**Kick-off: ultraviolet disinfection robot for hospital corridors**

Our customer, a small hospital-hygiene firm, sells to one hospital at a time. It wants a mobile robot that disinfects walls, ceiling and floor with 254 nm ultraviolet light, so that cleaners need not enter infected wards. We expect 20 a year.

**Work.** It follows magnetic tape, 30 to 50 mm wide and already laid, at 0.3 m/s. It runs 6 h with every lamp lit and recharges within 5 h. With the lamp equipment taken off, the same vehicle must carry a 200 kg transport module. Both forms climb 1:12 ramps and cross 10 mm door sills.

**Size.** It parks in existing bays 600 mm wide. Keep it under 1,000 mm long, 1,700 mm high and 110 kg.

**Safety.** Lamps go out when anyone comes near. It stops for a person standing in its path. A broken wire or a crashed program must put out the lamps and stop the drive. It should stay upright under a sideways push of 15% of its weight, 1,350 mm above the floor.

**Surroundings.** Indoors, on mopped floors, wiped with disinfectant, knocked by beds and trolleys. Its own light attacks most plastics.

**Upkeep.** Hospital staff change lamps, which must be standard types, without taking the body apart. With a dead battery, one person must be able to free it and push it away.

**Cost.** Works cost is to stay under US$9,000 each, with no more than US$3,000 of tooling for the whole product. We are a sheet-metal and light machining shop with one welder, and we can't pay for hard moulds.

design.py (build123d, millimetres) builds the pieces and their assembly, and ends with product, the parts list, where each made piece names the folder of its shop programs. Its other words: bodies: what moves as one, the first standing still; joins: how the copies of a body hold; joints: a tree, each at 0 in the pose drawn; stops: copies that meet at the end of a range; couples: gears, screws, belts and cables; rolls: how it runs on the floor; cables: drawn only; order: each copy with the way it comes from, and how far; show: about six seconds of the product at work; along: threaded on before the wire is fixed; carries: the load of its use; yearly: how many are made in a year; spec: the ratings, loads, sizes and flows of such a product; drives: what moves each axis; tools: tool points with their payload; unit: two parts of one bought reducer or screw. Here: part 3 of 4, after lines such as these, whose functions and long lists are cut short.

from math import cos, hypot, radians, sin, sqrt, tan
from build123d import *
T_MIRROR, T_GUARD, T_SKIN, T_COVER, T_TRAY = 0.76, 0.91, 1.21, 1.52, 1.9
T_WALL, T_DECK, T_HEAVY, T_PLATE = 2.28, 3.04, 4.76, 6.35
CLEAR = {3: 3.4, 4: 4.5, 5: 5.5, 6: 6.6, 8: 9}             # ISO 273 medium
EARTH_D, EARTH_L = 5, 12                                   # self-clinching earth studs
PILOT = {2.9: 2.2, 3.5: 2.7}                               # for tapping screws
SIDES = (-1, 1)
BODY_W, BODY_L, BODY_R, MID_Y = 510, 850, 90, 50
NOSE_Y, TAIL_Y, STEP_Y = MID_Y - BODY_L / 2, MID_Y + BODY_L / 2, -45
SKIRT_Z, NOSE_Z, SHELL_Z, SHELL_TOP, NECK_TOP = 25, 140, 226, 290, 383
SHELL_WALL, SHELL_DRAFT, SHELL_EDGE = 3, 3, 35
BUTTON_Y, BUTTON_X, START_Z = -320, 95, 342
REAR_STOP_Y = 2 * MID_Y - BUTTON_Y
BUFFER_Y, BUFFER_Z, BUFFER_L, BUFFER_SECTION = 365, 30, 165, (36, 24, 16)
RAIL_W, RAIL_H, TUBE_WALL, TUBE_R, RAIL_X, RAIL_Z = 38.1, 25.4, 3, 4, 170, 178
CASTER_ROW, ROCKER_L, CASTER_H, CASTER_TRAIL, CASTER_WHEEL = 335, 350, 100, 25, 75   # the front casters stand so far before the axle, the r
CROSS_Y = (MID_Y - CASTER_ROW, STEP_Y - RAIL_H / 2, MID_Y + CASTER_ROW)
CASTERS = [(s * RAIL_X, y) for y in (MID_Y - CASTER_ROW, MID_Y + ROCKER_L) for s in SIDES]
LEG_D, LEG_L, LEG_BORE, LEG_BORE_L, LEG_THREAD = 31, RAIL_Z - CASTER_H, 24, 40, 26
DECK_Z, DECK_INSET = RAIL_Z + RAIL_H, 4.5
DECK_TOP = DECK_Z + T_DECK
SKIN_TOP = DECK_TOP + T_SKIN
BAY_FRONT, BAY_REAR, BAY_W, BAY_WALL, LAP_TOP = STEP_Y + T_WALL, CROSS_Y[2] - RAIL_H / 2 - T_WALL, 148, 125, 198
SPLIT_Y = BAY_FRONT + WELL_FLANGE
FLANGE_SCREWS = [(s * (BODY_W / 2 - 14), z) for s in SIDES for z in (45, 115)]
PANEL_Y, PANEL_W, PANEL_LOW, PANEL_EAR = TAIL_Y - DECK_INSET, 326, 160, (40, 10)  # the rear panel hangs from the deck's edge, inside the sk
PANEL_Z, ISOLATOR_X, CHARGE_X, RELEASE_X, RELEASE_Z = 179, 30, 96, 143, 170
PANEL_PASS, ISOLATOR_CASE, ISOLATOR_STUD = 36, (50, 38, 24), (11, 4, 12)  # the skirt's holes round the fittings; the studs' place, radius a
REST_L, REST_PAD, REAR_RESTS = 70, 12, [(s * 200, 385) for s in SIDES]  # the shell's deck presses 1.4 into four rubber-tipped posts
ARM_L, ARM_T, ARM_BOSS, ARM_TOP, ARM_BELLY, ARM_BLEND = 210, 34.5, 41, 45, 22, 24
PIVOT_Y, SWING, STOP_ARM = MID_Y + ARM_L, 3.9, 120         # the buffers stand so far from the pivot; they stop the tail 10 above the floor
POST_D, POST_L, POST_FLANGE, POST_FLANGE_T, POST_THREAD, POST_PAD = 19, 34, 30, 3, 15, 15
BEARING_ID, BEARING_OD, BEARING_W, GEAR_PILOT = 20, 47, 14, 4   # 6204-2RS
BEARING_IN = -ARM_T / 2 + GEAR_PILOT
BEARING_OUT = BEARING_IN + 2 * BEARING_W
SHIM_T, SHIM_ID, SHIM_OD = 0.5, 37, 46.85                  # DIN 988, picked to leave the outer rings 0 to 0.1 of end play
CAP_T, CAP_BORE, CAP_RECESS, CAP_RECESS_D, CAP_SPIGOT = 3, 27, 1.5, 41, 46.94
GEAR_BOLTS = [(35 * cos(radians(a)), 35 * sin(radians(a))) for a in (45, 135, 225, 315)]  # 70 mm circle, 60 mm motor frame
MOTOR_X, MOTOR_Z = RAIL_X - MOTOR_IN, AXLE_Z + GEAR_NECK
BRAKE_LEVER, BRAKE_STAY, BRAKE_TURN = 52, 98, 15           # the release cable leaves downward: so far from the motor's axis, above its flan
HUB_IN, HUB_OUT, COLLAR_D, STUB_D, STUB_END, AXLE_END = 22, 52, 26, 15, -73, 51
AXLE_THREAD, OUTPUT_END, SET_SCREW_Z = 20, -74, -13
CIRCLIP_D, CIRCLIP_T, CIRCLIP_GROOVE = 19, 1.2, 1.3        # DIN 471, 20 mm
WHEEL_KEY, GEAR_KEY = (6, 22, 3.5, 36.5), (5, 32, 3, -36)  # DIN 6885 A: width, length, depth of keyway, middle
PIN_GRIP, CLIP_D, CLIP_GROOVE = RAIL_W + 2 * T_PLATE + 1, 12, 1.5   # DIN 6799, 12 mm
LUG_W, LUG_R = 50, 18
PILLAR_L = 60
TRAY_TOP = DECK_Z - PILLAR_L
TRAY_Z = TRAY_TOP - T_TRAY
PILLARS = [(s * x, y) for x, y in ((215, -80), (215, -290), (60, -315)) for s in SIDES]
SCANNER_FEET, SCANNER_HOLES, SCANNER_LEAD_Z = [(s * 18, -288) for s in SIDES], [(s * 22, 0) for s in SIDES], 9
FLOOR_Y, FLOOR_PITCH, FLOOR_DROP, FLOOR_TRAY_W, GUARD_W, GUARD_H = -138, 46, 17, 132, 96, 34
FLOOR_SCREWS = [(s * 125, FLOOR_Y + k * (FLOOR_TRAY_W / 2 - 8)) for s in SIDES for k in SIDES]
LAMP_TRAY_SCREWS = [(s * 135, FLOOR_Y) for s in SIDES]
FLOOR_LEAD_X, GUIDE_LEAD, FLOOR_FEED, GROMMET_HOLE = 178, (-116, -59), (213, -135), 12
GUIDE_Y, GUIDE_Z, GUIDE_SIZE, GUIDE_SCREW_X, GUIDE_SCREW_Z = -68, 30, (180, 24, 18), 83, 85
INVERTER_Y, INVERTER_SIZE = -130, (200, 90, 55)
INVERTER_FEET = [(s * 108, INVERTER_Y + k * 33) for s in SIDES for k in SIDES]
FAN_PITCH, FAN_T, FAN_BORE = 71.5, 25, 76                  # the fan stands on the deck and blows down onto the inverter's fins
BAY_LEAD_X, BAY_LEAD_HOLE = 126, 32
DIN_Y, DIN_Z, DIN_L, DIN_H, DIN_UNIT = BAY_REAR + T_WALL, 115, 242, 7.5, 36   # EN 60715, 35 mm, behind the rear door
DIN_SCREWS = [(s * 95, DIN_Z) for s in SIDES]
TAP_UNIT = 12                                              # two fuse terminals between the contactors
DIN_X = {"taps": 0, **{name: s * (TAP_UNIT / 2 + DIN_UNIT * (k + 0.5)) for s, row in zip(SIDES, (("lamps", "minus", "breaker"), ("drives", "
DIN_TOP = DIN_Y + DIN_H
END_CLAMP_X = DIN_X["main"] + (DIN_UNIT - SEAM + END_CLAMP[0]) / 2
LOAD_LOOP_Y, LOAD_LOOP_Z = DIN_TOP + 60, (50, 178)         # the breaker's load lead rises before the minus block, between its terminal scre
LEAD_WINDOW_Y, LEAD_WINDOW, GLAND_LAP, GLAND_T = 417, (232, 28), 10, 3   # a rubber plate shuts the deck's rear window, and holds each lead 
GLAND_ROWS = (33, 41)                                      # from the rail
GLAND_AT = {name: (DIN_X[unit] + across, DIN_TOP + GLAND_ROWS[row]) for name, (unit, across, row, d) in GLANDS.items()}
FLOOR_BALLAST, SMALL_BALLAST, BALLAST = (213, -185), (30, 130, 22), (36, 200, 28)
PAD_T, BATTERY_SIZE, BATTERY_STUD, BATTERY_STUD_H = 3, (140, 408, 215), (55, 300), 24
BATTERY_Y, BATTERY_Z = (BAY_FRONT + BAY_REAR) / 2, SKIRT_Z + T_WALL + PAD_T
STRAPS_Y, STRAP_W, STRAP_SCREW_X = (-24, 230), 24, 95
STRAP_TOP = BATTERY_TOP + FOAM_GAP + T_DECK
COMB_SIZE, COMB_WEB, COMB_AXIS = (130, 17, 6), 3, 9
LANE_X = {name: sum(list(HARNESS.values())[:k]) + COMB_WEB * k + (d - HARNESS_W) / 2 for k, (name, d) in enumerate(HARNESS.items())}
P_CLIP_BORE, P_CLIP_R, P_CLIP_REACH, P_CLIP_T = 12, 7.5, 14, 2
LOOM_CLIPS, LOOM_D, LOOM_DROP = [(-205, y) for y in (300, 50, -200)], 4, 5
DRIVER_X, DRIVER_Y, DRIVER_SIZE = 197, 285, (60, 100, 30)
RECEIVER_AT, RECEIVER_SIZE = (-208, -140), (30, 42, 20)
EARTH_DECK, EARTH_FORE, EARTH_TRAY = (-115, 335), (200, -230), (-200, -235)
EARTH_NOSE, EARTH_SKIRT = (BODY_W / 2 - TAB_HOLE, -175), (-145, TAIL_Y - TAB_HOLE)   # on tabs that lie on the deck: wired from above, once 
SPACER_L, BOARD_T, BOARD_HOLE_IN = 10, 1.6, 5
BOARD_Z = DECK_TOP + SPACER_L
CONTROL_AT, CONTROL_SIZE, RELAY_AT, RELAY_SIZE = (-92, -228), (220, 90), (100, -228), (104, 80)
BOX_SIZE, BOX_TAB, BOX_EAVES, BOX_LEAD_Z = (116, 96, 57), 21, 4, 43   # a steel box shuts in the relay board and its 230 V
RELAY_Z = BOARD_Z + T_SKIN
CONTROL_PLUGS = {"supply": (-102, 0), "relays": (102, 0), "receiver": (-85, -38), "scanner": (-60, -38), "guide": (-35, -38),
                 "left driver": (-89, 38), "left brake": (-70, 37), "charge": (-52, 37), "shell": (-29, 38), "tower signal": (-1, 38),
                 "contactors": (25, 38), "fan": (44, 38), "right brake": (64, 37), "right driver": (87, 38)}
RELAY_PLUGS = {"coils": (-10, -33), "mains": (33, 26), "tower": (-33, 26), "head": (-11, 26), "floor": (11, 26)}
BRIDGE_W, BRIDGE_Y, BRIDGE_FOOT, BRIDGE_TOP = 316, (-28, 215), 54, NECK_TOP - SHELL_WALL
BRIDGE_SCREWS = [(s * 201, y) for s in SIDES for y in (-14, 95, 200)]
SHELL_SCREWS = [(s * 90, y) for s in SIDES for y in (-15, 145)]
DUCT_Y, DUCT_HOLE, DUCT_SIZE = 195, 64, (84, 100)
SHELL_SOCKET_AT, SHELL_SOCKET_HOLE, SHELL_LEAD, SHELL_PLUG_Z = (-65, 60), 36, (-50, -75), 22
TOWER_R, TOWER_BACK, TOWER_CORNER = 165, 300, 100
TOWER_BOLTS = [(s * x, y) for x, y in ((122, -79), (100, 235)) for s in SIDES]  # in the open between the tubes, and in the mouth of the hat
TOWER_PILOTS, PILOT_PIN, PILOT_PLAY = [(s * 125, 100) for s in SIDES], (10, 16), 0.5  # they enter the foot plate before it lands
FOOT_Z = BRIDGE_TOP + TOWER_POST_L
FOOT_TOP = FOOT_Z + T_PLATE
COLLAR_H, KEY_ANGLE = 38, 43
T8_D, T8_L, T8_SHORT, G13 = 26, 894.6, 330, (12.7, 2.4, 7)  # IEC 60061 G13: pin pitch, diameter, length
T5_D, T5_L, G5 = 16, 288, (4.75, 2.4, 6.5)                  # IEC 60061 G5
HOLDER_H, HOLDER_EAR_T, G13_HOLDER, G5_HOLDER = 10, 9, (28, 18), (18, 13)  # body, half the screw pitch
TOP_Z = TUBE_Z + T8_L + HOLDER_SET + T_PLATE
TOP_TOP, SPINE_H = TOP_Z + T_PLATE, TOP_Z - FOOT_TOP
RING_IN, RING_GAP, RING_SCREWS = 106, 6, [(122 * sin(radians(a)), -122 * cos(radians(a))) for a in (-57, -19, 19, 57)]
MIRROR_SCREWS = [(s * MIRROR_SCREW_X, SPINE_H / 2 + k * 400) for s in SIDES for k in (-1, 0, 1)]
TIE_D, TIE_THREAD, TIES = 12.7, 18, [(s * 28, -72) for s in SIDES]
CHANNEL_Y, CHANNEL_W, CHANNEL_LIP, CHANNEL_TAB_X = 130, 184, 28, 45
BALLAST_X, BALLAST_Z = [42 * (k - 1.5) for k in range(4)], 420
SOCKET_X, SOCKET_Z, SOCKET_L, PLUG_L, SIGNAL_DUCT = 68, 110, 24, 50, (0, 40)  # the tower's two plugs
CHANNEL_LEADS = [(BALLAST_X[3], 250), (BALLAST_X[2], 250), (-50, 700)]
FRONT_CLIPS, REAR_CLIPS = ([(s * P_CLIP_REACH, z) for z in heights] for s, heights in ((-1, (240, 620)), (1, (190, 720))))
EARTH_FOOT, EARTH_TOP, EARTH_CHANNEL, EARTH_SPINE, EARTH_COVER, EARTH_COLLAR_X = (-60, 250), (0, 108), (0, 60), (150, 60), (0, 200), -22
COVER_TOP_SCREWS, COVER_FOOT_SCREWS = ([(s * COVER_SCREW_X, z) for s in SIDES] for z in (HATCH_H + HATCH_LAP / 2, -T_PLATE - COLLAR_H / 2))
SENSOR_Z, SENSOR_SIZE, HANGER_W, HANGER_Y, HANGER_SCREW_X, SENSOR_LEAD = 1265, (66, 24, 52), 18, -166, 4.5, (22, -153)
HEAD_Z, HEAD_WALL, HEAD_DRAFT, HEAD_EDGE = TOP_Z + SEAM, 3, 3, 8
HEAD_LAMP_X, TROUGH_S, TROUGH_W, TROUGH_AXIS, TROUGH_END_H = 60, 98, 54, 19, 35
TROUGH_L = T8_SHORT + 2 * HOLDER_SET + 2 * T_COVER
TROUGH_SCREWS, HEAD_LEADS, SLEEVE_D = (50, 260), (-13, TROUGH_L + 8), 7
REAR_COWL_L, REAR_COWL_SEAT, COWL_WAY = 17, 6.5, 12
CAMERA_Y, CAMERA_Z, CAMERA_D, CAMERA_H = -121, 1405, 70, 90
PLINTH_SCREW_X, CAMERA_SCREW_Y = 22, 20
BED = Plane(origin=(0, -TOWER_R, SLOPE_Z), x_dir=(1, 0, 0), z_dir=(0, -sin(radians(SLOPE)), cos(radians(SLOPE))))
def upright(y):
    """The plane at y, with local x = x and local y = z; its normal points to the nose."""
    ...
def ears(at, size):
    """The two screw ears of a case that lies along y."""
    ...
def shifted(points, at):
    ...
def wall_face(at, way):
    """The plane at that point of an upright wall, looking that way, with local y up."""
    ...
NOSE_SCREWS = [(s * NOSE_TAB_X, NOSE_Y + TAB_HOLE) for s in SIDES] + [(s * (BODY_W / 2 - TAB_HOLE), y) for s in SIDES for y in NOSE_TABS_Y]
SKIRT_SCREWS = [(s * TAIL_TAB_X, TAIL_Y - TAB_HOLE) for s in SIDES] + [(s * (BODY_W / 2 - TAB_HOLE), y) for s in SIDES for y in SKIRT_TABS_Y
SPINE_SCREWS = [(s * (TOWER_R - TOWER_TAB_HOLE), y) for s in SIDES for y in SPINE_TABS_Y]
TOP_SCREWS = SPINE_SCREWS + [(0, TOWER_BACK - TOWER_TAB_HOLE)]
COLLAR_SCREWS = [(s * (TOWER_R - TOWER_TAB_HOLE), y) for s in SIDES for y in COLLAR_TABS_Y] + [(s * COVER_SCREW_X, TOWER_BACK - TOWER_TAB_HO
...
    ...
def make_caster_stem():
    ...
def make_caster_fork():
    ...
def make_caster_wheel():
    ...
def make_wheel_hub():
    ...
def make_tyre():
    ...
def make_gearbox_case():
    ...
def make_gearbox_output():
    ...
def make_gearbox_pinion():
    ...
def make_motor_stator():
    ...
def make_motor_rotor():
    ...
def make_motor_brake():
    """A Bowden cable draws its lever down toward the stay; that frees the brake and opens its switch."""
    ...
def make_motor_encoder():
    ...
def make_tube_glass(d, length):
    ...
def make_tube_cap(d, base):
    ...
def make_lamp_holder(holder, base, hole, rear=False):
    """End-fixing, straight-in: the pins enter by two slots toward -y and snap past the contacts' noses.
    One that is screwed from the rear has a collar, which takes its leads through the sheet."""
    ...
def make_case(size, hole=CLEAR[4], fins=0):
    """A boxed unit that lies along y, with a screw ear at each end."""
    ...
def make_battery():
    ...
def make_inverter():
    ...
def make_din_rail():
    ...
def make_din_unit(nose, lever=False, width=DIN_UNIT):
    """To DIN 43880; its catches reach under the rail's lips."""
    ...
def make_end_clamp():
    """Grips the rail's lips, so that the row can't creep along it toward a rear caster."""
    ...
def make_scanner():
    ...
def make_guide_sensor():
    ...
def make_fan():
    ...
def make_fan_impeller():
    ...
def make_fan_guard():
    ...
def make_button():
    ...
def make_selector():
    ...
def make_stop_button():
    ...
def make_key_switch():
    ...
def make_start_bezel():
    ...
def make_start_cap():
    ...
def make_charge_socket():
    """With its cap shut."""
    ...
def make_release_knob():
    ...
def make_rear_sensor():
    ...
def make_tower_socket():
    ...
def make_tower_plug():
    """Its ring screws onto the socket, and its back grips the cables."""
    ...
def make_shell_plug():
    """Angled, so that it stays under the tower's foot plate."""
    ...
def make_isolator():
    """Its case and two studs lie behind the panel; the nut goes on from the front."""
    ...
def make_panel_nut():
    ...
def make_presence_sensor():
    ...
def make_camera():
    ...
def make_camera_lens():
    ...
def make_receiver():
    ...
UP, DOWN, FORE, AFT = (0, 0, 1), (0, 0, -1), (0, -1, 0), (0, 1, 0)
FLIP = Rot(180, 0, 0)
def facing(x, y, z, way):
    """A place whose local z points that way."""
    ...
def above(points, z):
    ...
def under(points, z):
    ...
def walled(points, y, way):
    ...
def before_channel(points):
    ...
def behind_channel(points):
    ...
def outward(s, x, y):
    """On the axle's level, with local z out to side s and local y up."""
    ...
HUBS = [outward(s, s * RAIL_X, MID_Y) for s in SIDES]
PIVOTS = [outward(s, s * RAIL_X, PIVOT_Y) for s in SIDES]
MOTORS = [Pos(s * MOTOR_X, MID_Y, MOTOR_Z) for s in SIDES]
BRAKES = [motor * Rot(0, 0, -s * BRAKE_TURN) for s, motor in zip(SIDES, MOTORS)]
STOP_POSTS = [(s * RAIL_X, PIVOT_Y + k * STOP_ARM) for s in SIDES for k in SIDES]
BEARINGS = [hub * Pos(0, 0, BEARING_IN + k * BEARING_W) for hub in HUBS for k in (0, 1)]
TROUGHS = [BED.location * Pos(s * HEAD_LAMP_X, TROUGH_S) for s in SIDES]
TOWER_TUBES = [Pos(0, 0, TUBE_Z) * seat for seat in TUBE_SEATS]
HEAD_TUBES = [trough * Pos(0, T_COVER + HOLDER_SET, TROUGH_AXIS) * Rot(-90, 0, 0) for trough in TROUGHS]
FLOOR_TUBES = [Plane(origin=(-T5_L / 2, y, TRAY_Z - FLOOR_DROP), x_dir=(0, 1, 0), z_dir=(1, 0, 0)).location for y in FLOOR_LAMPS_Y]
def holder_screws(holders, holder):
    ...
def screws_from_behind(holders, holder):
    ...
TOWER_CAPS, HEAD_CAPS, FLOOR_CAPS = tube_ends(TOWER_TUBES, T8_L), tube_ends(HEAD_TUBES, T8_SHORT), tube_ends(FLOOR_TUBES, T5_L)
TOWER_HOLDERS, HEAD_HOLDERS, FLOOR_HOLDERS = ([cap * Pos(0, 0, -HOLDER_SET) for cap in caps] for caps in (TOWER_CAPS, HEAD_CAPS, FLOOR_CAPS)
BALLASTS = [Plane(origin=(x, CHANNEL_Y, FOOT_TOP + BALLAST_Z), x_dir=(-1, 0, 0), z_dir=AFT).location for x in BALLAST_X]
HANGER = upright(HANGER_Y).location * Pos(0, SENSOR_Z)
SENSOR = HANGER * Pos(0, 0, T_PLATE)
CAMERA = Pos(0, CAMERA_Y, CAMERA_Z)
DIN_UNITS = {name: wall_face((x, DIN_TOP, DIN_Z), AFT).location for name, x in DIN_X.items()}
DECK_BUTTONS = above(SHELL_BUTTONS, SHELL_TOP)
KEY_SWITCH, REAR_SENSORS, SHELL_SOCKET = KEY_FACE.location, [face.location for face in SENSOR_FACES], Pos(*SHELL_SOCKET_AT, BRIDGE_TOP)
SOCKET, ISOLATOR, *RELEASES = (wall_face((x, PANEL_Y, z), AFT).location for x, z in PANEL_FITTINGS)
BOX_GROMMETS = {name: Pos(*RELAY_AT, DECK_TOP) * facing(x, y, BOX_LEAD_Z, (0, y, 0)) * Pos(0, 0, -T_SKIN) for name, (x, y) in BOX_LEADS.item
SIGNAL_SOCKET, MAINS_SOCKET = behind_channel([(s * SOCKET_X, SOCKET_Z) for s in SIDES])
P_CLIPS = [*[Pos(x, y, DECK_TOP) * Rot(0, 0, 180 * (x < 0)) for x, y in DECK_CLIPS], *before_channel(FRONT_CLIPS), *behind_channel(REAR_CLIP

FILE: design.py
EARTHS = {  # stud: the piece that it is pressed into, its place, and the piece's thickness
    "deck": ("Deck-1", Pos(*EARTH_DECK, DECK_Z), T_DECK),
    "foredeck": ("Deck-1", Pos(*EARTH_FORE, DECK_Z), T_DECK),
    "tray": ("Nose tray-1", Pos(*EARTH_TRAY, TRAY_Z), T_TRAY),
    "nose band": ("Nose band-1", Pos(*EARTH_NOSE, DECK_TOP), T_SKIN),
    "skirt": ("Skirt-1", Pos(*EARTH_SKIRT, DECK_TOP), T_SKIN),
    "collar": ("Collar-1", facing(EARTH_COLLAR_X, TOWER_BACK, FOOT_Z - COLLAR_H / 2, FORE), T_COVER),
    "channel": ("Ballast channel-1", facing(EARTH_CHANNEL[0], CHANNEL_Y, FOOT_TOP + EARTH_CHANNEL[1], FORE), T_TRAY),
    "spine": ("Spine-1", facing(-TOWER_R, EARTH_SPINE[0], FOOT_TOP + EARTH_SPINE[1], (1, 0, 0)), T_COVER),
    "cover": ("Service cover-1", facing(EARTH_COVER[0], TOWER_BACK + T_COVER, FOOT_TOP + EARTH_COVER[1], FORE), T_COVER),
}
EARTH_SEATS = [place * Pos(0, 0, t) for host, place, t in EARTHS.values()] + above([EARTH_FOOT], FOOT_TOP) + under([EARTH_TOP], TOP_Z)
FAN = Pos(0, INVERTER_Y, DECK_TOP) * FLIP
NUT_SAG, CORNER_SAG = 0.72, 1.16                           # a nut's corners meet a curved wall before its middle does
FITTINGS = {  # copy: its place, and how far behind that its nut bears
    **{name: (place, SHELL_WALL) for name, place in zip(("Mode switch-1", "Stop button-1", "Light button-1", "Stop button-2"), DECK_BUTTONS)},
    "Start button-1": (START_FACE.location, SHELL_WALL + NUT_SAG), "Key switch-1": (KEY_SWITCH, T_COVER + NUT_SAG), "Charge socket-1": (SOCKET, T_DECK),
    **{f"Release knob-{k}": (place, T_DECK) for k, place in enumerate(RELEASES, 1)},
    **{f"Rear presence sensor-{k}": (place, T_COVER + CORNER_SAG) for k, place in enumerate(REAR_SENSORS, 1)},
    "Signal socket-1": (SIGNAL_SOCKET, T_TRAY), "Mains socket-1": (MAINS_SOCKET, T_TRAY), "Shell socket-1": (SHELL_SOCKET, T_PLATE),
}
PANEL_NUTS = [place * Pos(0, 0, -behind) * FLIP for place, behind in FITTINGS.values()] + [ISOLATOR]

# Machine screws, set screws, caster stems, buffers and spacers go in with medium thread locker, but for those that touch plastic or rubber, or carry the earth.
SCREWS = {  # name: standard, diameter, length, places
    "Gearbox screw": ("ISO7380", 6, 50, [hub * Pos(x, y, ARM_T / 2 + CAP_T) for hub in HUBS for x, y in GEAR_BOLTS]),
    "Motor screw": ("ISO4762", 5, 16, [motor * Pos(x, y, 8) for motor in MOTORS for x, y in GEAR_BOLTS]),
    "Wheel screw": ("ISO7380", 8, 20, [hub * Pos(0, 0, HUB_OUT + T_DECK) for hub in HUBS]),
    "Tray screw": ("ISO7380", 6, 10, under(PILLARS, TRAY_Z) + above(PILLARS[:4], DECK_TOP)),
    "Inverter screw": ("ISO7380", 4, 6, above(INVERTER_FEET + ears(FLOOR_BALLAST, SMALL_BALLAST), TRAY_TOP + 1.5)),
    "Rail screw": ("ISO7380", 4, 6, walled(DIN_SCREWS, DIN_Y + 1, AFT)),
    "Door screw": ("ISO7380", 4, 6, walled(DOOR_SCREWS, TAIL_Y + T_SKIN, AFT)),
    "Scanner foot screw": ("ISO7380", 4, 6, above(SCANNER_FEET, TRAY_TOP + T_TRAY)),
    "Scanner screw": ("ISO7045", 3, 6, [SCANNER_SEAT.location * place for place in above(SCANNER_HOLES, T_TRAY)]),
    "Guard screw": ("ISO7380", 4, 8, under(FLOOR_SCREWS, TRAY_Z - T_COVER - T_GUARD)),
    "Lamp tray screw": ("ISO7380", 4, 6, under(LAMP_TRAY_SCREWS, TRAY_Z - T_COVER)),
    "Lead cover screw": ("TAPPING", 3.5, 13, above(LEAD_COVER_SCREWS, TRAY_TOP)),
    "Floor holder screw": ("TAPPING", 2.9, 9.5, screws_from_behind(FLOOR_HOLDERS, G5_HOLDER)),
    "Guide screw": ("ISO7380", 4, 8, above([(s * GUIDE_SCREW_X, GUIDE_Y) for s in SIDES], GUIDE_Z + GUIDE_SIZE[2] + T_TRAY)),
    "Guide bracket screw": ("ISO7380", 4, 8, walled(GUIDE_SCREWS, STEP_Y - T_TRAY, FORE)),
    "Strap screw": ("ISO7380", 5, 10, above(STRAP_SCREWS, DECK_TOP + T_DECK)),
    "Driver screw": ("ISO7380", 4, 8, above(DRIVER_SCREWS, DECK_TOP + 1.5)),
    "Board screw": ("ISO7045", 3, 6, above(CONTROL_POSTS, BOARD_Z + BOARD_T) + above(RELAY_POSTS, RELAY_Z + BOARD_T)),
    "Box screw": ("ISO7380", 4, 6, above(shifted(BOX_SCREWS, RELAY_AT), DECK_TOP + BOX_SIZE[2] + T_SKIN)),
    "Earth screw": ("ISO7380", 5, 8, [seat * Pos(0, 0, 1) for seat in EARTH_SEATS[len(EARTHS):]]),
    "Clip screw": ("ISO7380", 4, 8, [clip * Pos(0, 0, P_CLIP_T) for clip in P_CLIPS]),
    "Fan screw": ("TAPPING", 4.8, 13, [FAN * place for place in above(FAN_HOLES, T_DECK) + under(FAN_HOLES, -FAN_T - 1.6)]),
    "Flange screw": ("ISO7380", 4, 14, walled(FLANGE_SCREWS, STEP_Y, FORE)),
    "Skin screw": ("ISO7380", 4, 8, above(NOSE_SCREWS + SKIRT_SCREWS, SKIN_TOP + T_SKIN)),
    "Bridge screw": ("ISO4762", 6, 16, above(BRIDGE_SCREWS, DECK_TOP + T_PLATE)),
    "Shell screw": ("ISO7380", 4, 8, above(SHELL_SCREWS, NECK_TOP + 0.8)),
    "Tower bolt": ("ISO4762", 8, 20, above(TOWER_BOLTS, FOOT_TOP)),
    "Collar screw": ("ISO7380", 4, 8, under(COLLAR_SCREWS, FOOT_Z - T_COVER)),
    "Ring screw": ("ISO7380", 4, 12, under(RING_SCREWS, FOOT_Z) + above(RING_SCREWS, TOP_TOP)),
    "Tie screw": ("ISO4762", 6, 20, under(TIES, FOOT_Z) + above(TIES, TOP_TOP)),
    "Tower holder screw": ("ISO7045", 3, 14, holder_screws(TOWER_HOLDERS, G13_HOLDER)),
    "Ballast screw": ("ISO7380", 4, 6, [place * Pos(0, 0, 1.5) for place in behind_channel(BALLAST_SCREWS)]),
    "Channel screw": ("ISO7380", 4, 12, under(CHANNEL_SCREWS, FOOT_Z)),
    "Spine screw": ("ISO7380", 4, 12, under(SPINE_SCREWS, FOOT_Z)),
    "Reflector screw": ("ISO7380", 4, 6, walled(shifted(MIRROR_SCREWS, (0, FOOT_TOP)), -T_MIRROR, FORE)),
    "Top screw": ("ISO7380", 4, 12, above(TOP_SCREWS + CHANNEL_SCREWS, TOP_TOP)),
    "Cover screw": ("ISO7380", 4, 6, walled(shifted(COVER_TOP_SCREWS + COVER_FOOT_SCREWS, (0, FOOT_TOP)), TOWER_BACK + T_COVER, AFT)),
    "Bracket screw": ("ISO7380", 4, 8, above(BRACKET_SCREWS, TOP_TOP + T_TRAY)),
    "Receiver screw": ("ISO7045", 3, 6, above(RECEIVER_SCREWS, DECK_TOP + 2)),
    "Camera screw": ("ISO7045", 3, 10, under([(0, CAMERA_Y + k * CAMERA_SCREW_Y) for k in SIDES], CAMERA_Z - 4)),
    "Cowl screw": ("TAPPING", 3.5, 13, [BED.location * place for place in under(COWL_HOLES + PLINTH_HOLES, -HEAD_WALL)]),
    "Trough screw": ("ISO7380", 4, 10, [BED.location * place for place in above(TROUGH_HOLES, T_COVER)]),
    "Head holder screw": ("TAPPING", 2.9, 9.5, screws_from_behind(HEAD_HOLDERS[::2], G13_HOLDER)),
    "Rear cowl screw": ("TAPPING", 2.9, 16, [place * Pos(0, 0, REAR_COWL_SEAT) for place in screws_from_behind(HEAD_HOLDERS[1::2], G13_HOLDER)]),
    "Sensor screw": ("ISO7045", 3, 10, walled([(0, SENSOR_Z + k * 14) for k in SIDES], HANGER_Y, AFT)),
    "Hanger screw": ("ISO4762", 3, 12, walled([(s * HANGER_SCREW_X, TOP_Z - T_PLATE / 2) for s in SIDES], HANGER_Y - T_PLATE, FORE)),
}

NUTS = {  # name: diameter, the piece or pieces that it is pressed into, places
    "Deck nut": (6, ["Deck-1"], under(BRIDGE_SCREWS + REAR_RESTS, DECK_Z)),
    "Strap nut": (5, ["Deck-1"], under(STRAP_SCREWS, DECK_Z)),
    "Small deck nut": (4, ["Deck-1"], under(DECK_SCREWS, DECK_Z)),
    "Bulkhead nut": (4, ["Bulkhead-1"], walled(GUIDE_SCREWS, BAY_FRONT, AFT)),
    "Hanger nut": (4, ["Tray hanger-1"], walled(DIN_SCREWS, BAY_REAR, FORE)),
    "Door nut": (4, ["Skirt-1"], walled(DOOR_SCREWS, TAIL_Y - T_SKIN, FORE)),
    "Box nut": (4, ["Relay box-1"], under(shifted(BOX_SCREWS, RELAY_AT), DECK_TOP + BOX_SIZE[2] - T_SKIN)),
    "Tray nut": (4, ["Nose tray-1"], under(TRAY_SCREWS, TRAY_Z) + above(FLOOR_SCREWS + LAMP_TRAY_SCREWS, TRAY_TOP)),
    "Spine nut": (4, ["Spine-1"], under(TOP_SCREWS, TOP_Z - T_COVER) + above(SPINE_SCREWS, FOOT_TOP + T_COVER) + walled(shifted(MIRROR_SCREWS, (0, FOOT_TOP)), T_COVER, AFT)),
    "Hatch nut": (4, ["Spine-1", "Collar-1"], walled(shifted(COVER_TOP_SCREWS + COVER_FOOT_SCREWS, (0, FOOT_TOP)), TOWER_BACK - T_COVER, FORE)),
    "Channel nut": (4, ["Ballast channel-1"], under(CHANNEL_SCREWS, TOP_Z - T_TRAY) + above(CHANNEL_SCREWS, FOOT_TOP + T_TRAY)
                    + before_channel(BALLAST_SCREWS + REAR_CLIPS) + behind_channel(FRONT_CLIPS)),
    "Bracket nut": (4, ["Head bracket-1", "Head bracket-2"], [BED.location * place for place in under(TROUGH_HOLES, -HEAD_WALL - T_TRAY)]),
}


def at(places, piece):
    return [place * piece for place in places]


def screws(name):
    return at(SCREWS[name][3], make_screw(*SCREWS[name][:3]))


def nuts(name):
    return at(NUTS[name][2], make_clinch_nut(NUTS[name][0]))


if __name__ == "__main__":
    HOME, ACROSS = Location(), Rot(0, 0, 90)
    assembly = Compound(children=[
        *at(above([(s * RAIL_X, MID_Y) for s in SIDES], RAIL_Z + RAIL_H / 2), make_rail()),  # Rail
        *at([Pos(0, y, RAIL_Z + RAIL_H / 2) * ACROSS for y in CROSS_Y], make_cross_member()),  # Cross member
        Pos(0, 0, DECK_Z) * make_deck(),  # Deck-1
        Pos(0, STEP_Y) * make_bulkhead(),  # Bulkhead-1
        Pos(0, BATTERY_Y, SKIRT_Z) * make_battery_tray(),  # Battery tray-1
        Pos(0, BAY_REAR, SKIRT_Z) * make_tray_hanger(),  # Tray hanger-1
        Pos(0, PANEL_Y) * make_rear_panel(),  # Rear panel-1
        *at([pivot * Pos(0, 0, z) for pivot in PIVOTS for z in (-RAIL_W / 2 - T_PLATE, RAIL_W / 2)], make_pivot_lug()),  # Pivot lug
        *at(above(CASTERS[:2], CASTER_H), make_caster_leg()),  # Caster leg
        *at([Pos(x, y, RAIL_Z) * Rot(0, 0, 180 * (x > 0)) * Pos(LEG_D / 2, 0) for x, y in CASTERS[:2]], make_leg_gusset()),  # Leg gusset
        *at(above(STOP_POSTS, RAIL_Z - POST_L), make_stop_post()),  # Stop post
        *at(above(STOP_POSTS, RAIL_Z - POST_L), make_rubber_buffer(POST_PAD)),  # Rubber buffer
        *at(above(CASTERS, CASTER_H), make_caster_stem()),  # Caster stem
        *at(above(CASTERS, CASTER_H), make_caster_fork()),  # Caster fork
        *at([Pos(x, y + CASTER_TRAIL, CASTER_WHEEL / 2) * Rot(0, 90, 0) for x, y in CASTERS], make_caster_wheel()),  # Caster wheel
        *at([outward(1, s * RAIL_X, MID_Y) for s in SIDES], make_suspension_arm()),  # Suspension arm
        *at([pivot * turn * Pos(0, 0, ARM_T / 2) for pivot in PIVOTS for turn in (FLIP, HOME)], make_bush()),  # Pivot bush
        *at([pivot * Pos(0, 0, RAIL_W / 2 + T_PLATE) for pivot in PIVOTS], make_pivot_pin()),  # Pivot pin
        *at([pivot * Pos(0, 0, RAIL_W / 2 + T_PLATE - PIN_GRIP - 1.4) * Rot(0, 0, 180) for pivot in PIVOTS], make_clip(CLIP_D, 23, 1.3, 10.4)),  # Pivot clip
        *at(BEARINGS, ring(28.8, BEARING_OD, 0, BEARING_W)),  # Bearing outer ring
        *at(BEARINGS, ring(BEARING_ID, 28.6, 0, BEARING_W)),  # Bearing inner ring
        *at(HUBS, ring(SHIM_ID, SHIM_OD, BEARING_OUT, BEARING_OUT + SHIM_T)),  # Bearing shim
        *at(HUBS, make_axle()),  # Axle
        *at([hub * Pos(0, 0, BEARING_IN - CIRCLIP_T) for hub in HUBS], make_clip(CIRCLIP_D, 24.2, CIRCLIP_T, 3)),  # Axle circlip
        *at([hub * Pos(0, 0, ARM_T / 2) for hub in HUBS], make_bearing_cap()),  # Bearing cap
        *at([hub * Pos(0, BEARING_ID / 2 - WHEEL_KEY[2]) for hub in HUBS], make_key(*WHEEL_KEY)),  # Wheel key
        *at([hub * Pos(0, STUB_D / 2 - GEAR_KEY[2]) for hub in HUBS], make_key(*GEAR_KEY)),  # Gearbox key
        *at(HUBS, make_wheel_hub()),  # Wheel hub
        *at(HUBS, make_tyre()),  # Tyre
        *at([hub * Pos(0, 0, HUB_OUT) for hub in HUBS], make_wheel_washer()),  # Wheel washer
        *at(HUBS, make_gearbox_case()),  # Gearbox case
        *at(HUBS, make_gearbox_output()),  # Gearbox output
        *at(MOTORS, make_gearbox_pinion()),  # Gearbox pinion
        *at([motor * facing(0, 9.5, SET_SCREW_Z, AFT) for motor in MOTORS], make_set_screw()),  # Pinion screw
        *at(MOTORS, make_motor_stator()),  # Motor stator
        *at(MOTORS, make_motor_rotor()),  # Motor rotor
        *at(BRAKES, make_motor_brake()),  # Motor brake
        *at(MOTORS, make_motor_encoder()),  # Motor encoder
        *at(under(PILLARS, DECK_Z), make_hex_spacer(6, 10, PILLAR_L)),  # Tray spacer
        *at(above(RESTS, DECK_TOP), make_hex_spacer(6, 10, REST_L, 10)),  # Shell rest
        *at(under(RESTS, DECK_TOP + REST_L), make_rubber_buffer(REST_PAD)),  # Shell buffer
        Pos(0, 0, TRAY_Z) * make_nose_tray(),  # Nose tray-1
        *at(above(TRAY_LEADS, TRAY_Z), make_grommet(GROMMET_HOLE, T_TRAY)),  # Tray grommet
        Pos(*FLOOR_FEED, DECK_Z) * make_grommet(GROMMET_HOLE, T_DECK),  # Deck grommet-1
        *at(above(BAY_LEADS, DECK_Z), make_grommet(BAY_LEAD_HOLE, T_DECK)),  # Bay grommet
        Pos(0, INVERTER_Y, TRAY_TOP) * make_inverter(),  # Inverter-1
        Pos(*FLOOR_BALLAST, TRAY_TOP) * make_case(SMALL_BALLAST),  # Floor ballast-1
        wall_face((0, DIN_Y, DIN_Z), AFT).location * make_din_rail(),  # DIN rail-1
        DIN_UNITS["main"] * make_din_unit(18),  # Main fuse-1
        DIN_UNITS["minus"] * make_din_unit(4),  # Distribution block-1
        DIN_UNITS["plus"] * make_din_unit(18),  # Fuse block-1
        *at([DIN_UNITS[k] for k in ("lamps", "drives")], make_din_unit(16)),  # Contactor
        DIN_UNITS["taps"] * make_din_unit(14, width=TAP_UNIT),  # Tap fuse-1
        DIN_UNITS["breaker"] * make_din_unit(18, True),  # Breaker-1
        *at([wall_face((s * END_CLAMP_X, DIN_TOP, DIN_Z), AFT).location for s in SIDES], make_end_clamp()),  # End clamp
        Pos(0, 0, TRAY_TOP) * make_scanner_bracket(),  # Scanner bracket-1
        SCANNER * make_scanner(),  # Laser scanner-1
        Pos(0, FLOOR_Y, TRAY_Z) * make_lamp_tray(),  # Lamp tray-1
        Pos(0, FLOOR_Y, TRAY_Z - T_COVER) * make_lamp_guard(),  # Lamp guard-1
        *at([Pos(s * LEAD_COVER_X, FLOOR_Y, TRAY_Z) * Rot(0, 0, 90 - 90 * s) for s in SIDES], make_lead_cover()),  # Lead cover
        *at(FLOOR_HOLDERS, make_lamp_holder(G5_HOLDER, G5, PILOT[2.9], rear=True)),  # Floor lamp holder
        *at(FLOOR_TUBES, make_tube_glass(T5_D, T5_L)),  # Floor lamp
        *at(FLOOR_CAPS, make_tube_cap(T5_D, G5)),  # Floor lamp cap
        Pos(0, STEP_Y, GUIDE_Z + GUIDE_SIZE[2]) * make_guide_bracket(),  # Guide bracket-1
        Pos(0, GUIDE_Y, GUIDE_Z) * make_guide_sensor(),  # Guide sensor-1
        Pos(0, BATTERY_Y, SKIRT_Z + T_WALL) * make_battery_pad(),  # Battery pad-1
        Pos(0, BATTERY_Y, BATTERY_Z) * make_battery(),  # Battery-1
        *at(above([(0, y) for y in STRAPS_Y], DECK_TOP), make_battery_strap()),  # Battery strap
        *at(under([(0, y) for y in STRAPS_Y], STRAP_TOP - T_DECK), make_strap_foam()),  # Strap foam
        *at([upright(y + COMB_SIZE[2] / 2).location * Pos(0, STRAP_TOP) for y in STRAPS_Y], make_cable_comb()),  # Cable comb
        Pos(0, 0, DECK_TOP) * make_gland_plate(),  # Gland plate-1
        *at(P_CLIPS, make_p_clip()),  # Cable clip
        *at(above([(s * DRIVER_X, DRIVER_Y) for s in SIDES], DECK_TOP), make_case(DRIVER_SIZE, fins=7)),  # Motor driver
        Pos(*RECEIVER_AT, DECK_TOP) * make_receiver(),  # Receiver-1
        *at(above(CONTROL_POSTS, DECK_TOP) + above(RELAY_POSTS, DECK_TOP + T_SKIN), make_hex_spacer(3, 5.5, SPACER_L, 5)),  # Board spacer
        Pos(*CONTROL_AT, BOARD_Z) * make_control_board(),  # Control board-1
        Pos(*RELAY_AT, RELAY_Z) * make_relay_board(),  # Relay board-1
        Pos(*RELAY_AT, DECK_TOP) * make_relay_box(),  # Relay box-1
        *at(BOX_GROMMETS.values(), make_grommet(GROMMET_HOLE, T_SKIN)),  # Box grommet
        Pos(*RELAY_AT, DECK_TOP) * make_relay_cover(),  # Relay cover-1
        *at([place for host, place, t in EARTHS.values()], make_earth_stud()),  # Earth stud
        *at(EARTH_SEATS, ring(5.3, 10, 0, 1)),  # Earth washer
        *at([seat * Pos(0, 0, 1) for seat in EARTH_SEATS[:len(EARTHS)]], make_lock_nut()),  # Earth nut
        Pos(0, 0, SKIN_TOP) * make_nose_band(),  # Nose band-1
        Pos(0, 0, SKIN_TOP) * make_skirt(),  # Skirt-1
        *at(walled(FLANGE_SCREWS, SPLIT_Y, FORE), make_well_nut()),  # Well nut
        Pos(0, 0, SKIN_TOP) * make_front_waist(),  # Front waist band-1
        Pos(0, 0, SKIN_TOP) * make_rear_waist(),  # Rear waist band-1
        *at([Pos(s * BODY_W / 2, BUFFER_Y, BUFFER_Z) * Rot(0, 0, 90 - 90 * s) for s in SIDES], make_corner_buffer()),  # Corner buffer
        FAN * make_fan(),  # Fan-1
        FAN * make_fan_impeller(),  # Fan impeller-1
        FAN * Pos(0, 0, -FAN_T) * make_fan_guard(),  # Fan guard-1
        SOCKET * make_charge_socket(),  # Charge socket-1
        *at(RELEASES, make_release_knob()),  # Release knob
        wall_face((0, TAIL_Y, DIN_Z), AFT).location * make_fuse_door(),  # Fuse door-1
        ISOLATOR * make_isolator(),  # Isolator-1
        Pos(0, 0, DECK_TOP) * make_bridge(),  # Bridge-1
        Pos(0, DUCT_Y, BRIDGE_TOP - T_PLATE) * make_grommet(DUCT_HOLE, T_PLATE),  # Bridge grommet-1
        *at(above(TOWER_BOLTS, BRIDGE_TOP), make_tower_post()),  # Tower post
        *at(above(TOWER_PILOTS, BRIDGE_TOP), make_pilot_post()),  # Pilot post
        SHELL_SOCKET * make_tower_socket(),  # Shell socket-1
        SHELL_SOCKET * make_shell_plug(),  # Shell plug-1
        Pos(0, 0, SHELL_Z) * make_upper_shell(),  # Upper shell-1
        Pos(*SHELL_LEAD, BRIDGE_TOP) * make_grommet(GROMMET_HOLE, SHELL_WALL),  # Shell grommet-1
        *at(under(LOOM_CLIPS, SHELL_TOP - SHELL_WALL), make_loom_clip()),  # Loom clip
        *at(above(SHELL_SCREWS, NECK_TOP), ring(4.3, 9, 0, 0.8)),  # Shell washer
        DECK_BUTTONS[0] * make_selector(),  # Mode switch-1
        *at(DECK_BUTTONS[1::2], make_stop_button()),  # Stop button
        DECK_BUTTONS[2] * make_button(),  # Light button-1
        START_FACE.location * make_start_bezel(),  # Start button-1
        START_FACE.location * make_start_cap(),  # Start button cap-1
        KEY_SWITCH * make_key_switch(),  # Key switch-1
        *at(PANEL_NUTS, make_panel_nut()),  # Panel nut
        Pos(0, 0, FOOT_Z) * make_foot_plate(),  # Foot plate-1
        Pos(0, 0, FOOT_Z) * make_collar(),  # Collar-1
        Pos(0, 0, FOOT_TOP) * make_lower_ring(),  # Lower ring-1
        *at(above(TIES, FOOT_TOP), make_tie_rod()),  # Tie rod
        Pos(0, CHANNEL_Y, FOOT_TOP) * make_ballast_channel(),  # Ballast channel-1
        *at(BALLASTS, make_case(BALLAST)),  # Ballast
        *at([place * Pos(0, 0, -T_TRAY) for place in behind_channel(CHANNEL_LEADS)], make_grommet(GROMMET_HOLE, T_TRAY)),  # Channel grommet
        *at([Pos(0, DUCT_Y, z) for z in (FOOT_Z, TOP_Z)], make_grommet(DUCT_HOLE, T_PLATE)),  # Duct grommet
        *at([Pos(*SIGNAL_DUCT, z) for z in (FOOT_Z, TOP_Z)], make_grommet(GROMMET_HOLE, T_PLATE)),  # Plate grommet
        SIGNAL_SOCKET * make_tower_socket(),  # Signal socket-1
        SIGNAL_SOCKET * make_tower_plug(),  # Signal plug-1
        MAINS_SOCKET * make_tower_socket(),  # Mains socket-1
        MAINS_SOCKET * make_tower_plug(),  # Mains plug-1
        Pos(0, 0, FOOT_TOP) * make_spine(),  # Spine-1
        Pos(0, 0, FOOT_TOP) * make_service_cover(),  # Service cover-1
        Pos(0, 0, FOOT_TOP) * make_reflector(),  # Reflector-1
        Pos(0, 0, TOP_Z - T_PLATE) * make_upper_ring(),  # Upper ring-1
        *at(above(TUBES_XY, FOOT_Z) + under(TUBES_XY, TOP_TOP) + above([SENSOR_LEAD], TOP_Z - T_PLATE), make_lead_bush(6, 12)),  # Lead bush
        Pos(0, 0, TOP_Z) * make_top_plate(),  # Top plate-1
        *at(TOWER_HOLDERS, make_lamp_holder(G13_HOLDER, G13, CLEAR[3])),  # Tower lamp holder
        *at(TOWER_TUBES, make_tube_glass(T8_D, T8_L)),  # Tower lamp
        *at(TOWER_CAPS, make_tube_cap(T8_D, G13)),  # Tower lamp cap
        HANGER * make_sensor_hanger(),  # Sensor hanger-1
        SENSOR * make_presence_sensor(),  # Presence sensor-1
        *at(REAR_SENSORS, make_rear_sensor()),  # Rear presence sensor
        *at(above([(s * HEAD_LAMP_X, 0) for s in SIDES], TOP_TOP), make_head_bracket()),  # Head bracket
        Pos(0, 0, HEAD_Z) * make_head_shell(),  # Head shell-1
        CAMERA * make_camera_plinth(),  # Camera plinth-1
        CAMERA * make_camera(),  # Camera-1
        CAMERA * make_camera_lens(),  # Camera lens-1
        *at([BED.location * Pos(*p) for p in TROUGH_HOLES], ring(4.3, SLEEVE_D, -HEAD_WALL, 0)),  # Trough sleeve
        *at(TROUGHS, make_trough()),  # Trough
        *at(TROUGHS, make_lamp_cowl()),  # Cowl
        *at([trough * Pos(0, TROUGH_L) for trough in TROUGHS], make_rear_cowl()),  # Rear cowl
        *at([BED.location * place for place in under(HEAD_LEAD_HOLES, 0)], make_lead_bush(3, 6)),  # Head bush
        *at(HEAD_HOLDERS, make_lamp_holder(G13_HOLDER, G13, PILOT[2.9], rear=True)),  # Head lamp holder
        *at(HEAD_TUBES, make_tube_glass(T8_D, T8_SHORT)),  # Head lamp
        *at(HEAD_CAPS, make_tube_cap(T8_D, G13)),  # Head lamp cap
        *nuts("Deck nut"),  # Deck nut
        *nuts("Strap nut"),  # Strap nut
        *nuts("Small deck nut"),  # Small deck nut
        *nuts("Bulkhead nut"),  # Bulkhead nut
        *nuts("Hanger nut"),  # Hanger nut
        *nuts("Door nut"),  # Door nut
        *nuts("Box nut"),  # Box nut
        *nuts("Tray nut"),  # Tray nut
        *nuts("Spine nut"),  # Spine nut
        *nuts("Hatch nut"),  # Hatch nut
        *nuts("Channel nut"),  # Channel nut
        *nuts("Bracket nut"),  # Bracket nut
        *screws("Gearbox screw"),  # Gearbox screw
        *screws("Motor screw"),  # Motor screw
        *screws("Wheel screw"),  # Wheel screw
        *screws("Tray screw"),  # Tray screw
        *screws("Inverter screw"),  # Inverter screw
        *screws("Rail screw"),  # Rail screw
        *screws("Door screw"),  # Door screw
        *screws("Scanner foot screw"),  # Scanner foot screw
        *screws("Scanner screw"),  # Scanner screw
        *screws("Guard screw"),  # Guard screw
        *screws("Lamp tray screw"),  # Lamp tray screw
        *screws("Lead cover screw"),  # Lead cover screw
        *screws("Floor holder screw"),  # Floor holder screw
        *screws("Guide screw"),  # Guide screw
        *screws("Guide bracket screw"),  # Guide bracket screw
        *screws("Strap screw"),  # Strap screw
        *screws("Driver screw"),  # Driver screw
        *screws("Board screw"),  # Board screw
        *screws("Box screw"),  # Box screw
        *screws("Earth screw"),  # Earth screw
        *screws("Clip screw"),  # Clip screw
        *screws("Fan screw"),  # Fan screw
        *screws("Flange screw"),  # Flange screw
        *screws("Skin screw"),  # Skin screw
        *screws("Bridge screw"),  # Bridge screw
        *screws("Shell screw"),  # Shell screw
        *screws("Tower bolt"),  # Tower bolt
        *screws("Collar screw"),  # Collar screw
        *screws("Ring screw"),  # Ring screw
        *screws("Tie screw"),  # Tie screw
        *screws("Tower holder screw"),  # Tower holder screw
        *screws("Ballast screw"),  # Ballast screw
        *screws("Channel screw"),  # Channel screw
        *screws("Spine screw"),  # Spine screw
        *screws("Reflector screw"),  # Reflector screw
        *screws("Top screw"),  # Top screw
        *screws("Cover screw"),  # Cover screw
        *screws("Bracket screw"),  # Bracket screw
        *screws("Receiver screw"),  # Receiver screw
        *screws("Camera screw"),  # Camera screw
        *screws("Cowl screw"),  # Cowl screw
        *screws("Trough screw"),  # Trough screw
        *screws("Head holder screw"),  # Head holder screw
        *screws("Rear cowl screw"),  # Rear cowl screw
        *screws("Sensor screw"),  # Sensor screw
        *screws("Hanger screw"),  # Hanger screw
    ])

# ================================================================ cables
RED, BLUE, BLACK, GREY, WHITE, EARTH = "red rubber", "blue rubber", "black rubber", "grey rubber", "white rubber", "green rubber"
PLUG_Z, DRIVER_TOP, LANE_Z = BOARD_Z + BOARD_T + 1, DECK_TOP + DRIVER_SIZE[2], STRAP_TOP + COMB_AXIS
UNDER_LANE, OVER_LANE, OVER_ALL = LANE_Z - 11, LANE_Z + 10, LANE_Z + 19   # where cables cross
BALLAST_LOW, BALLAST_HIGH = (FOOT_TOP + BALLAST_Z + k * BALLAST[1] / 2 for k in SIDES)
ARMS, WHEELS, ROTORS = ([f"{side} {what}" for side in ("left", "right")] for what in ("arm", "wheel", "rotor"))


def lead(d, finish, *corners, start="frame", radius=None):
    """A cable along straight runs, with bends of up to that radius, or five diameters, between them."""
    points = [Vector(*c) for c in corners]
    runs = [b - a for a, b in zip(points, points[1:])]
    ways = [run.normalized() for run in runs]
    wants = [0, *((radius or 5 * d) * tan(radians(a.get_angle(b) / 2)) for a, b in zip(ways, ways[1:])), 0]
    room = [min(1, run.length / max(wants[k] + wants[k + 1], 1e-6)) for k, run in enumerate(runs)]
    through = [(points[0], ways[0])]
    for k in range(1, len(points) - 1):
        cut = wants[k] * min(room[k - 1], room[k])
        through += [(points[k] - ways[k - 1] * cut, ways[k - 1]), (points[k] + ways[k] * cut, ways[k])]
    through.append((points[-1], ways[-1]))
    through = [this for this, after in zip(through, through[1:]) if (after[0] - this[0]).length > 0.5] + through[-1:]
    return {"d": d, "finish": finish, "through": [[start if k == 0 else "frame", [round(v, 2) for v in p], [round(v, 4) for v in way]] for k, (p, way) in enumerate(through)]}


def rise(x, y, z, to):
    return [(x, y, z), (x, y, to)]


def terminal(unit, pole, depth, to):
    """Up from the top of a unit on the rail, or down from its underside; pole is -1 to 1 across, and depth counts from the rail."""
    return rise(DIN_X[unit] + 9 * pole, DIN_TOP + depth, DIN_Z + (41 if to > DIN_Z else -41), to)


def gland(name, to, start=DIN_Z + 41):
    """Up from a unit on the rail, and straight through the gland plate."""
    return [(*GLAND_AT[name], z) for z in (start, DECK_TOP + GLAND_T, to)]


def from_socket(name, to):
    """Out of the charge socket's back, and up through the gland plate."""
    return [(GLAND_AT[name][0], PANEL_Y - 34, PANEL_Z + 3), *gland(name, to, PANEL_Z + 3)]


def plug(name, to):
    return rise(*shifted([CONTROL_PLUGS[name]], CONTROL_AT)[0], PLUG_Z, to)


def boxed(name, far):
    """Up from a header of the relay board, and out through its grommet."""
    return rise(*shifted([RELAY_PLUGS[name]], RELAY_AT)[0], PLUG_Z + T_SKIN, DECK_TOP + BOX_LEAD_Z) + local(BOX_GROMMETS[name], (0, 0, -2), (0, 0, T_SKIN + 2), (0, 0, far))


def back(points):
    return points[::-1]


def local(place, *points):
    return [tuple((place * Pos(*p)).position) for p in points]


def beside(points, dx, dy):
    return [(x + dx, y + dy, z) for x, y, z in points]


def lane(name, rear, front=-45):
    """Forward over the battery, through the combs."""
    return [(LANE_X[name], y, LANE_Z) for y in (rear, front)]


def across_lanes(name, rear, z_rear, z_front):
    """A lane that begins and ends on other levels, so that it can cross its neighbours."""
    return [(LANE_X[name], rear + 28, z_rear), *lane(name, rear), (LANE_X[name], -73, z_front)]


def through_bay(side, dx, dy, z, to):
    """Through one of the deck's two grommets beside the inverter, off its middle."""
    return rise(side * BAY_LEAD_X + dx, INVERTER_Y + dy, z, to)

def clipped(k, way, turn=0.0, off=3.6):
    """Through a P-clip, off its middle at that angle."""
    middle = (P_CLIPS[k] * Pos(P_CLIP_REACH + off * cos(radians(turn)), 0, P_CLIP_R + off * sin(radians(turn)))).position
    return [tuple(middle + Vector(way) * along) for along in (-16, 16)]


def pole(socket, turn, *along):
    """Along a tower plug, or behind its socket, off its axis at that angle."""
    return local(socket, *[(5 * cos(radians(turn)), 5 * sin(radians(turn)), z) for z in along])


def down_from_plug(socket, turn, x, y, to=LANE_Z):
    return [*pole(socket, turn, PLUG_L, PLUG_L + 28), *rise(x, y, FOOT_TOP + 25, to)]


def off_earth(name, far=22):
    """Away from an earth stud or screw. The wires end in ring lugs under the washer"""
    if name in EARTHS:
        return local(EARTHS[name][1], (0, 0, EARTH_L), (0, 0, EARTH_L + far))
    return local(EARTH_SEATS[{"foot": -2, "top": -1}[name]], (0, 0, 3.75), (0, 0, 3.75 + far))


def power_cables():
    (stud_x, stud_y), inverter_x, inverter_z = BATTERY_STUD, INVERTER_SIZE[0] / 2, TRAY_TOP + 22
    driver_y, row = DRIVER_Y + DRIVER_SIZE[1] / 2, GLAND_ROWS[0]
    from_stud = lambda s: [(s * stud_x, stud_y + along, LANE_Z) for along in (9, 45)]
    to_isolator = lambda s: (ISOLATOR_X + s * ISOLATOR_STUD[0], PANEL_Y - T_DECK - ISOLATOR_CASE[2] - ISOLATOR_STUD[2] / 2, PANEL_Z)
    to_driver = lambda x, y, z: [(x, y, z), (x, driver_y, z)]
    load_loop = [*terminal("breaker", 1, row, LOAD_LOOP_Z[0]), *rise(DIN_X["minus"], LOAD_LOOP_Y, *LOAD_LOOP_Z)]   # the breaker is fed from above, and its load leaves below
    cables = [
        lead(7, RED, *from_stud(1), *back(gland("battery plus", LANE_Z))),
        lead(7, BLACK, *from_stud(-1), *back(gland("battery minus", LANE_Z))),
        lead(7, RED, *terminal("main", -1.2, row, PANEL_Z), to_isolator(1)),
        lead(7, RED, *terminal("plus", -1.2, row, PANEL_Z), to_isolator(-1)),
        lead(6, RED, *terminal("plus", 1, 12, 46), *back(terminal("lamps", 1, 12, 46))),
        lead(6, RED, *terminal("plus", -1, 12, 56), *back(terminal("drives", -1, 12, 56))),
        lead(5, RED, (CHARGE_X, PANEL_Y - 34, PANEL_Z - 4), *back(terminal("main", 0, GLAND_ROWS[1], PANEL_Z - 4))),
        lead(5, BLACK, *from_socket("charge minus", 275), (7 - stud_x, stud_y + 6, LANE_Z + 4)),
        lead(6, RED, *gland("left plus", 232), (-15, 380, 232), *to_driver(19 - DRIVER_X, 380, 216)),
        lead(6, RED, *gland("right plus", 232), (63, 380, 232), *to_driver(DRIVER_X - 19, 380, 216)),
        lead(6, BLACK, *gland("left minus", 232), (-96, 389, 232), *to_driver(9 - DRIVER_X, 389, 227)),
        lead(6, BLACK, *gland("right minus", 241), (-22, 384, 241), (150, 384, 241), *to_driver(DRIVER_X - 9, 365, 227)),
        lead(2.5, RED, *gland("supply plus", UNDER_LANE), *beside(across_lanes("supply", 262, UNDER_LANE, OVER_LANE), 1.25, 0), *back(beside(plug("supply", OVER_LANE), 2, -2.5))),
        lead(2.5, BLACK, *gland("supply minus", OVER_LANE), *beside(across_lanes("supply", 262, OVER_LANE, OVER_LANE), -1.25, 0), *back(beside(plug("supply", OVER_LANE), 2, 2.5))),
        lead(6, GREY, (inverter_x, INVERTER_Y - 6, inverter_z), *through_bay(1, 0, -6, inverter_z, UNDER_LANE), *back(across_lanes("inverter", 286, OVER_ALL, UNDER_LANE)),
             *back(gland("inverter", OVER_ALL))),
        lead(5, GREY, *load_loop, *gland("mains", OVER_ALL, LOAD_LOOP_Z[1]), *across_lanes("mains", 298, OVER_ALL, OVER_ALL), (120, -135, 268), *back(boxed("mains", 18))),
        lead(5, GREY, *boxed("floor", 22), (150, -160, 236), *back(rise(*FLOOR_FEED, TRAY_TOP + SMALL_BALLAST[2], 236))),
    ]
    for name, finish, dy in (("minus", BLACK, 7), ("plus", RED, -7)):
        cables.append(lead(6, finish, *gland(name, LANE_Z), *across_lanes(name, 310, LANE_Z, UNDER_LANE), *through_bay(-1, 6, dy, UNDER_LANE, inverter_z), (-inverter_x, INVERTER_Y + dy, inverter_z)))
    for s, name in zip(SIDES, ("lamps", "drives")):      # from the fuse terminals to each contactor: the tap of its load side above, its coil below
        cables += [lead(3, finish, *terminal("taps", s / 3, 22, z), *back(terminal(name, -s / 2, depth, z))) for finish, depth, z in ((RED, 12, DIN_Z + 54), (BLUE, 32, DIN_Z - 54))]
    return cables


def earth_cables():
    x, z, low = INVERTER_SIZE[0] / 2, TRAY_TOP + 28, FOOT_TOP + EARTH_CHANNEL[1]
    wires = [
        [(x, INVERTER_Y + 6, z), *through_bay(1, 0, 6, z, 240), *back(across_lanes("earth", 245, OVER_ALL, 240)), *back(off_earth("deck", 64))],
        [(-x, INVERTER_Y - 32, z), (-135, INVERTER_Y - 32, z), *back(off_earth("tray", 18))],
        [*off_earth("nose band", 18), *back(off_earth("foredeck", 21))],
        [*off_earth("skirt", 26), *back(off_earth("deck", 29))],
        [*down_from_plug(MAINS_SOCKET, 90, 2, DUCT_Y + 24, 300), (-90, 262, 290), *back(off_earth("deck", 40))],
        [*pole(MAINS_SOCKET, 90, -SOCKET_L, -SOCKET_L - 14), *back(off_earth("channel", 28))],
        [*off_earth("channel", 28), (-106, 90, low), (-106, 190, low), *back(off_earth("foot", 40))],
        [*off_earth("top"), *clipped(3, DOWN, 288), *clipped(2, DOWN, 288), (0, 90, low + 60), *back(off_earth("channel", 28))],
        [*off_earth("collar", 66), (-14, DUCT_Y + 20, FOOT_Z - 4), (-14, DUCT_Y + 20, FOOT_TOP + 22), *back(off_earth("foot", 18))],
        [*off_earth("spine"), *back(off_earth("foot", 24))],
        [*off_earth("cover", 30), (80, 250, low + 60), (60, 250, low - 20), (-110, 240, low + 20), *back(off_earth("spine", 30))],
    ]
    return [lead(3, EARTH, *wire) for wire in wires]


def drive_cables():
    cables, knob_y = [], PANEL_Y - 30
    for k, (s, side, arm) in enumerate(zip(SIDES, ("left", "right"), ARMS)):
        x, driver_side, z_front = s * MOTOR_X, s * (DRIVER_X - DRIVER_SIZE[0] / 2), (LANE_Z, OVER_LANE)[k]
        (phase_x, _, z), (encoder_x, _, _) = clipped(k, AFT, 180, 2)[0], clipped(k, AFT, 0)[0]
        onward = lambda name, rear: [*across_lanes(name, rear, LANE_Z, z_front)[1:], *back(plug(name, z_front))]
        stay = local(BRAKES[k], (0, BRAKE_LEVER, BRAKE_STAY))[0]
        cables += [
            lead(4, GREY, *rise(s * (DRIVER_X - 19), DRIVER_Y - 30, DRIVER_TOP, LANE_Z), *onward(f"{side} driver", DRIVER_Y - 30)),
            lead(7, BLACK, (x, MID_Y + 40, MOTOR_Z + 82), *rise(x, 122, MOTOR_Z + 82, 300), *rise(phase_x, 170, 300, z), (phase_x, 262, z), (driver_side, 262, z), start=arm),
            lead(4, GREY, *rise(x, MID_Y, MOTOR_Z + 158, 340), *rise(encoder_x, 180, 340, z), (encoder_x, 245, z), (driver_side, 245, z), start=arm),
            lead(4, BLUE, *local(MOTORS[k] * Rot(0, 0, s * 2 * BRAKE_TURN), (0, 28, 120), (0, 62, 120)), (LANE_X[f"{side} brake"], 104, 285), *onward(f"{side} brake", 30), start=arm),
            # The Bowden cable that lifts the brake: one quarter turn, then back under the deck. The arm's swing changes its length by less than 1.
            lead(5, BLACK, *rise(*stay, RELEASE_Z), (stay[0], PIVOT_Y + LUG_W, RELEASE_Z), (s * RELEASE_X, knob_y - 30, RELEASE_Z), (s * RELEASE_X, knob_y, RELEASE_Z),
                 start=arm, radius=stay[2] - RELEASE_Z),
        ]
    return cables


def shell_cables():
    """The loom that stays in the shell: from its plug to the start button, and on from button to button."""
    start, low, high = START_FACE.location, SHELL_TOP - 28, SHELL_TOP - SHELL_WALL - LOOM_DROP
    (socket_x, socket_y), plug_z, loom_x = SHELL_SOCKET_AT, BRIDGE_TOP + SHELL_PLUG_Z, LOOM_CLIPS[0][0]
    to_stop = lambda s: [(s * (BUTTON_X - 7), BUTTON_Y + 6, low), (s * 60, BUTTON_Y + 32, low), (s * 8, BUTTON_Y + 4, low)]
    return [
        lead(6, GREY, *rise(socket_x, socket_y, BRIDGE_TOP - SOCKET_L, 290), *lane("shell", 10), (LANE_X["shell"], -73, LANE_Z), *back(plug("shell", LANE_Z))),
        lead(6, GREY, (socket_x, socket_y - 32, plug_z), (socket_x, -10, plug_z), (SHELL_LEAD[0] - 4, SHELL_LEAD[1] + 19, plug_z + 2), *rise(*SHELL_LEAD, plug_z + 2, 345), *local(start, (-4, 0, -72), (-4, 0, -40))),
        lead(5, GREY, *local(start, (4, 0, -40), (4, 0, -62)), (4, -106, 296), (4, -175, high + 1), (4, -270, high), (0, BUTTON_Y + 9.5, low + 6)),
        lead(5, GREY, *to_stop(-1)), lead(4, GREY, *to_stop(1)),
        lead(LOOM_D, GREY, (-BUTTON_X - 9.5, BUTTON_Y, low), (-160, BUTTON_Y, low), (loom_x, -250, high), (loom_x, 335, high), (-115, 440, high - 4), (-9, REAR_STOP_Y + 3, low + 4)),
    ]
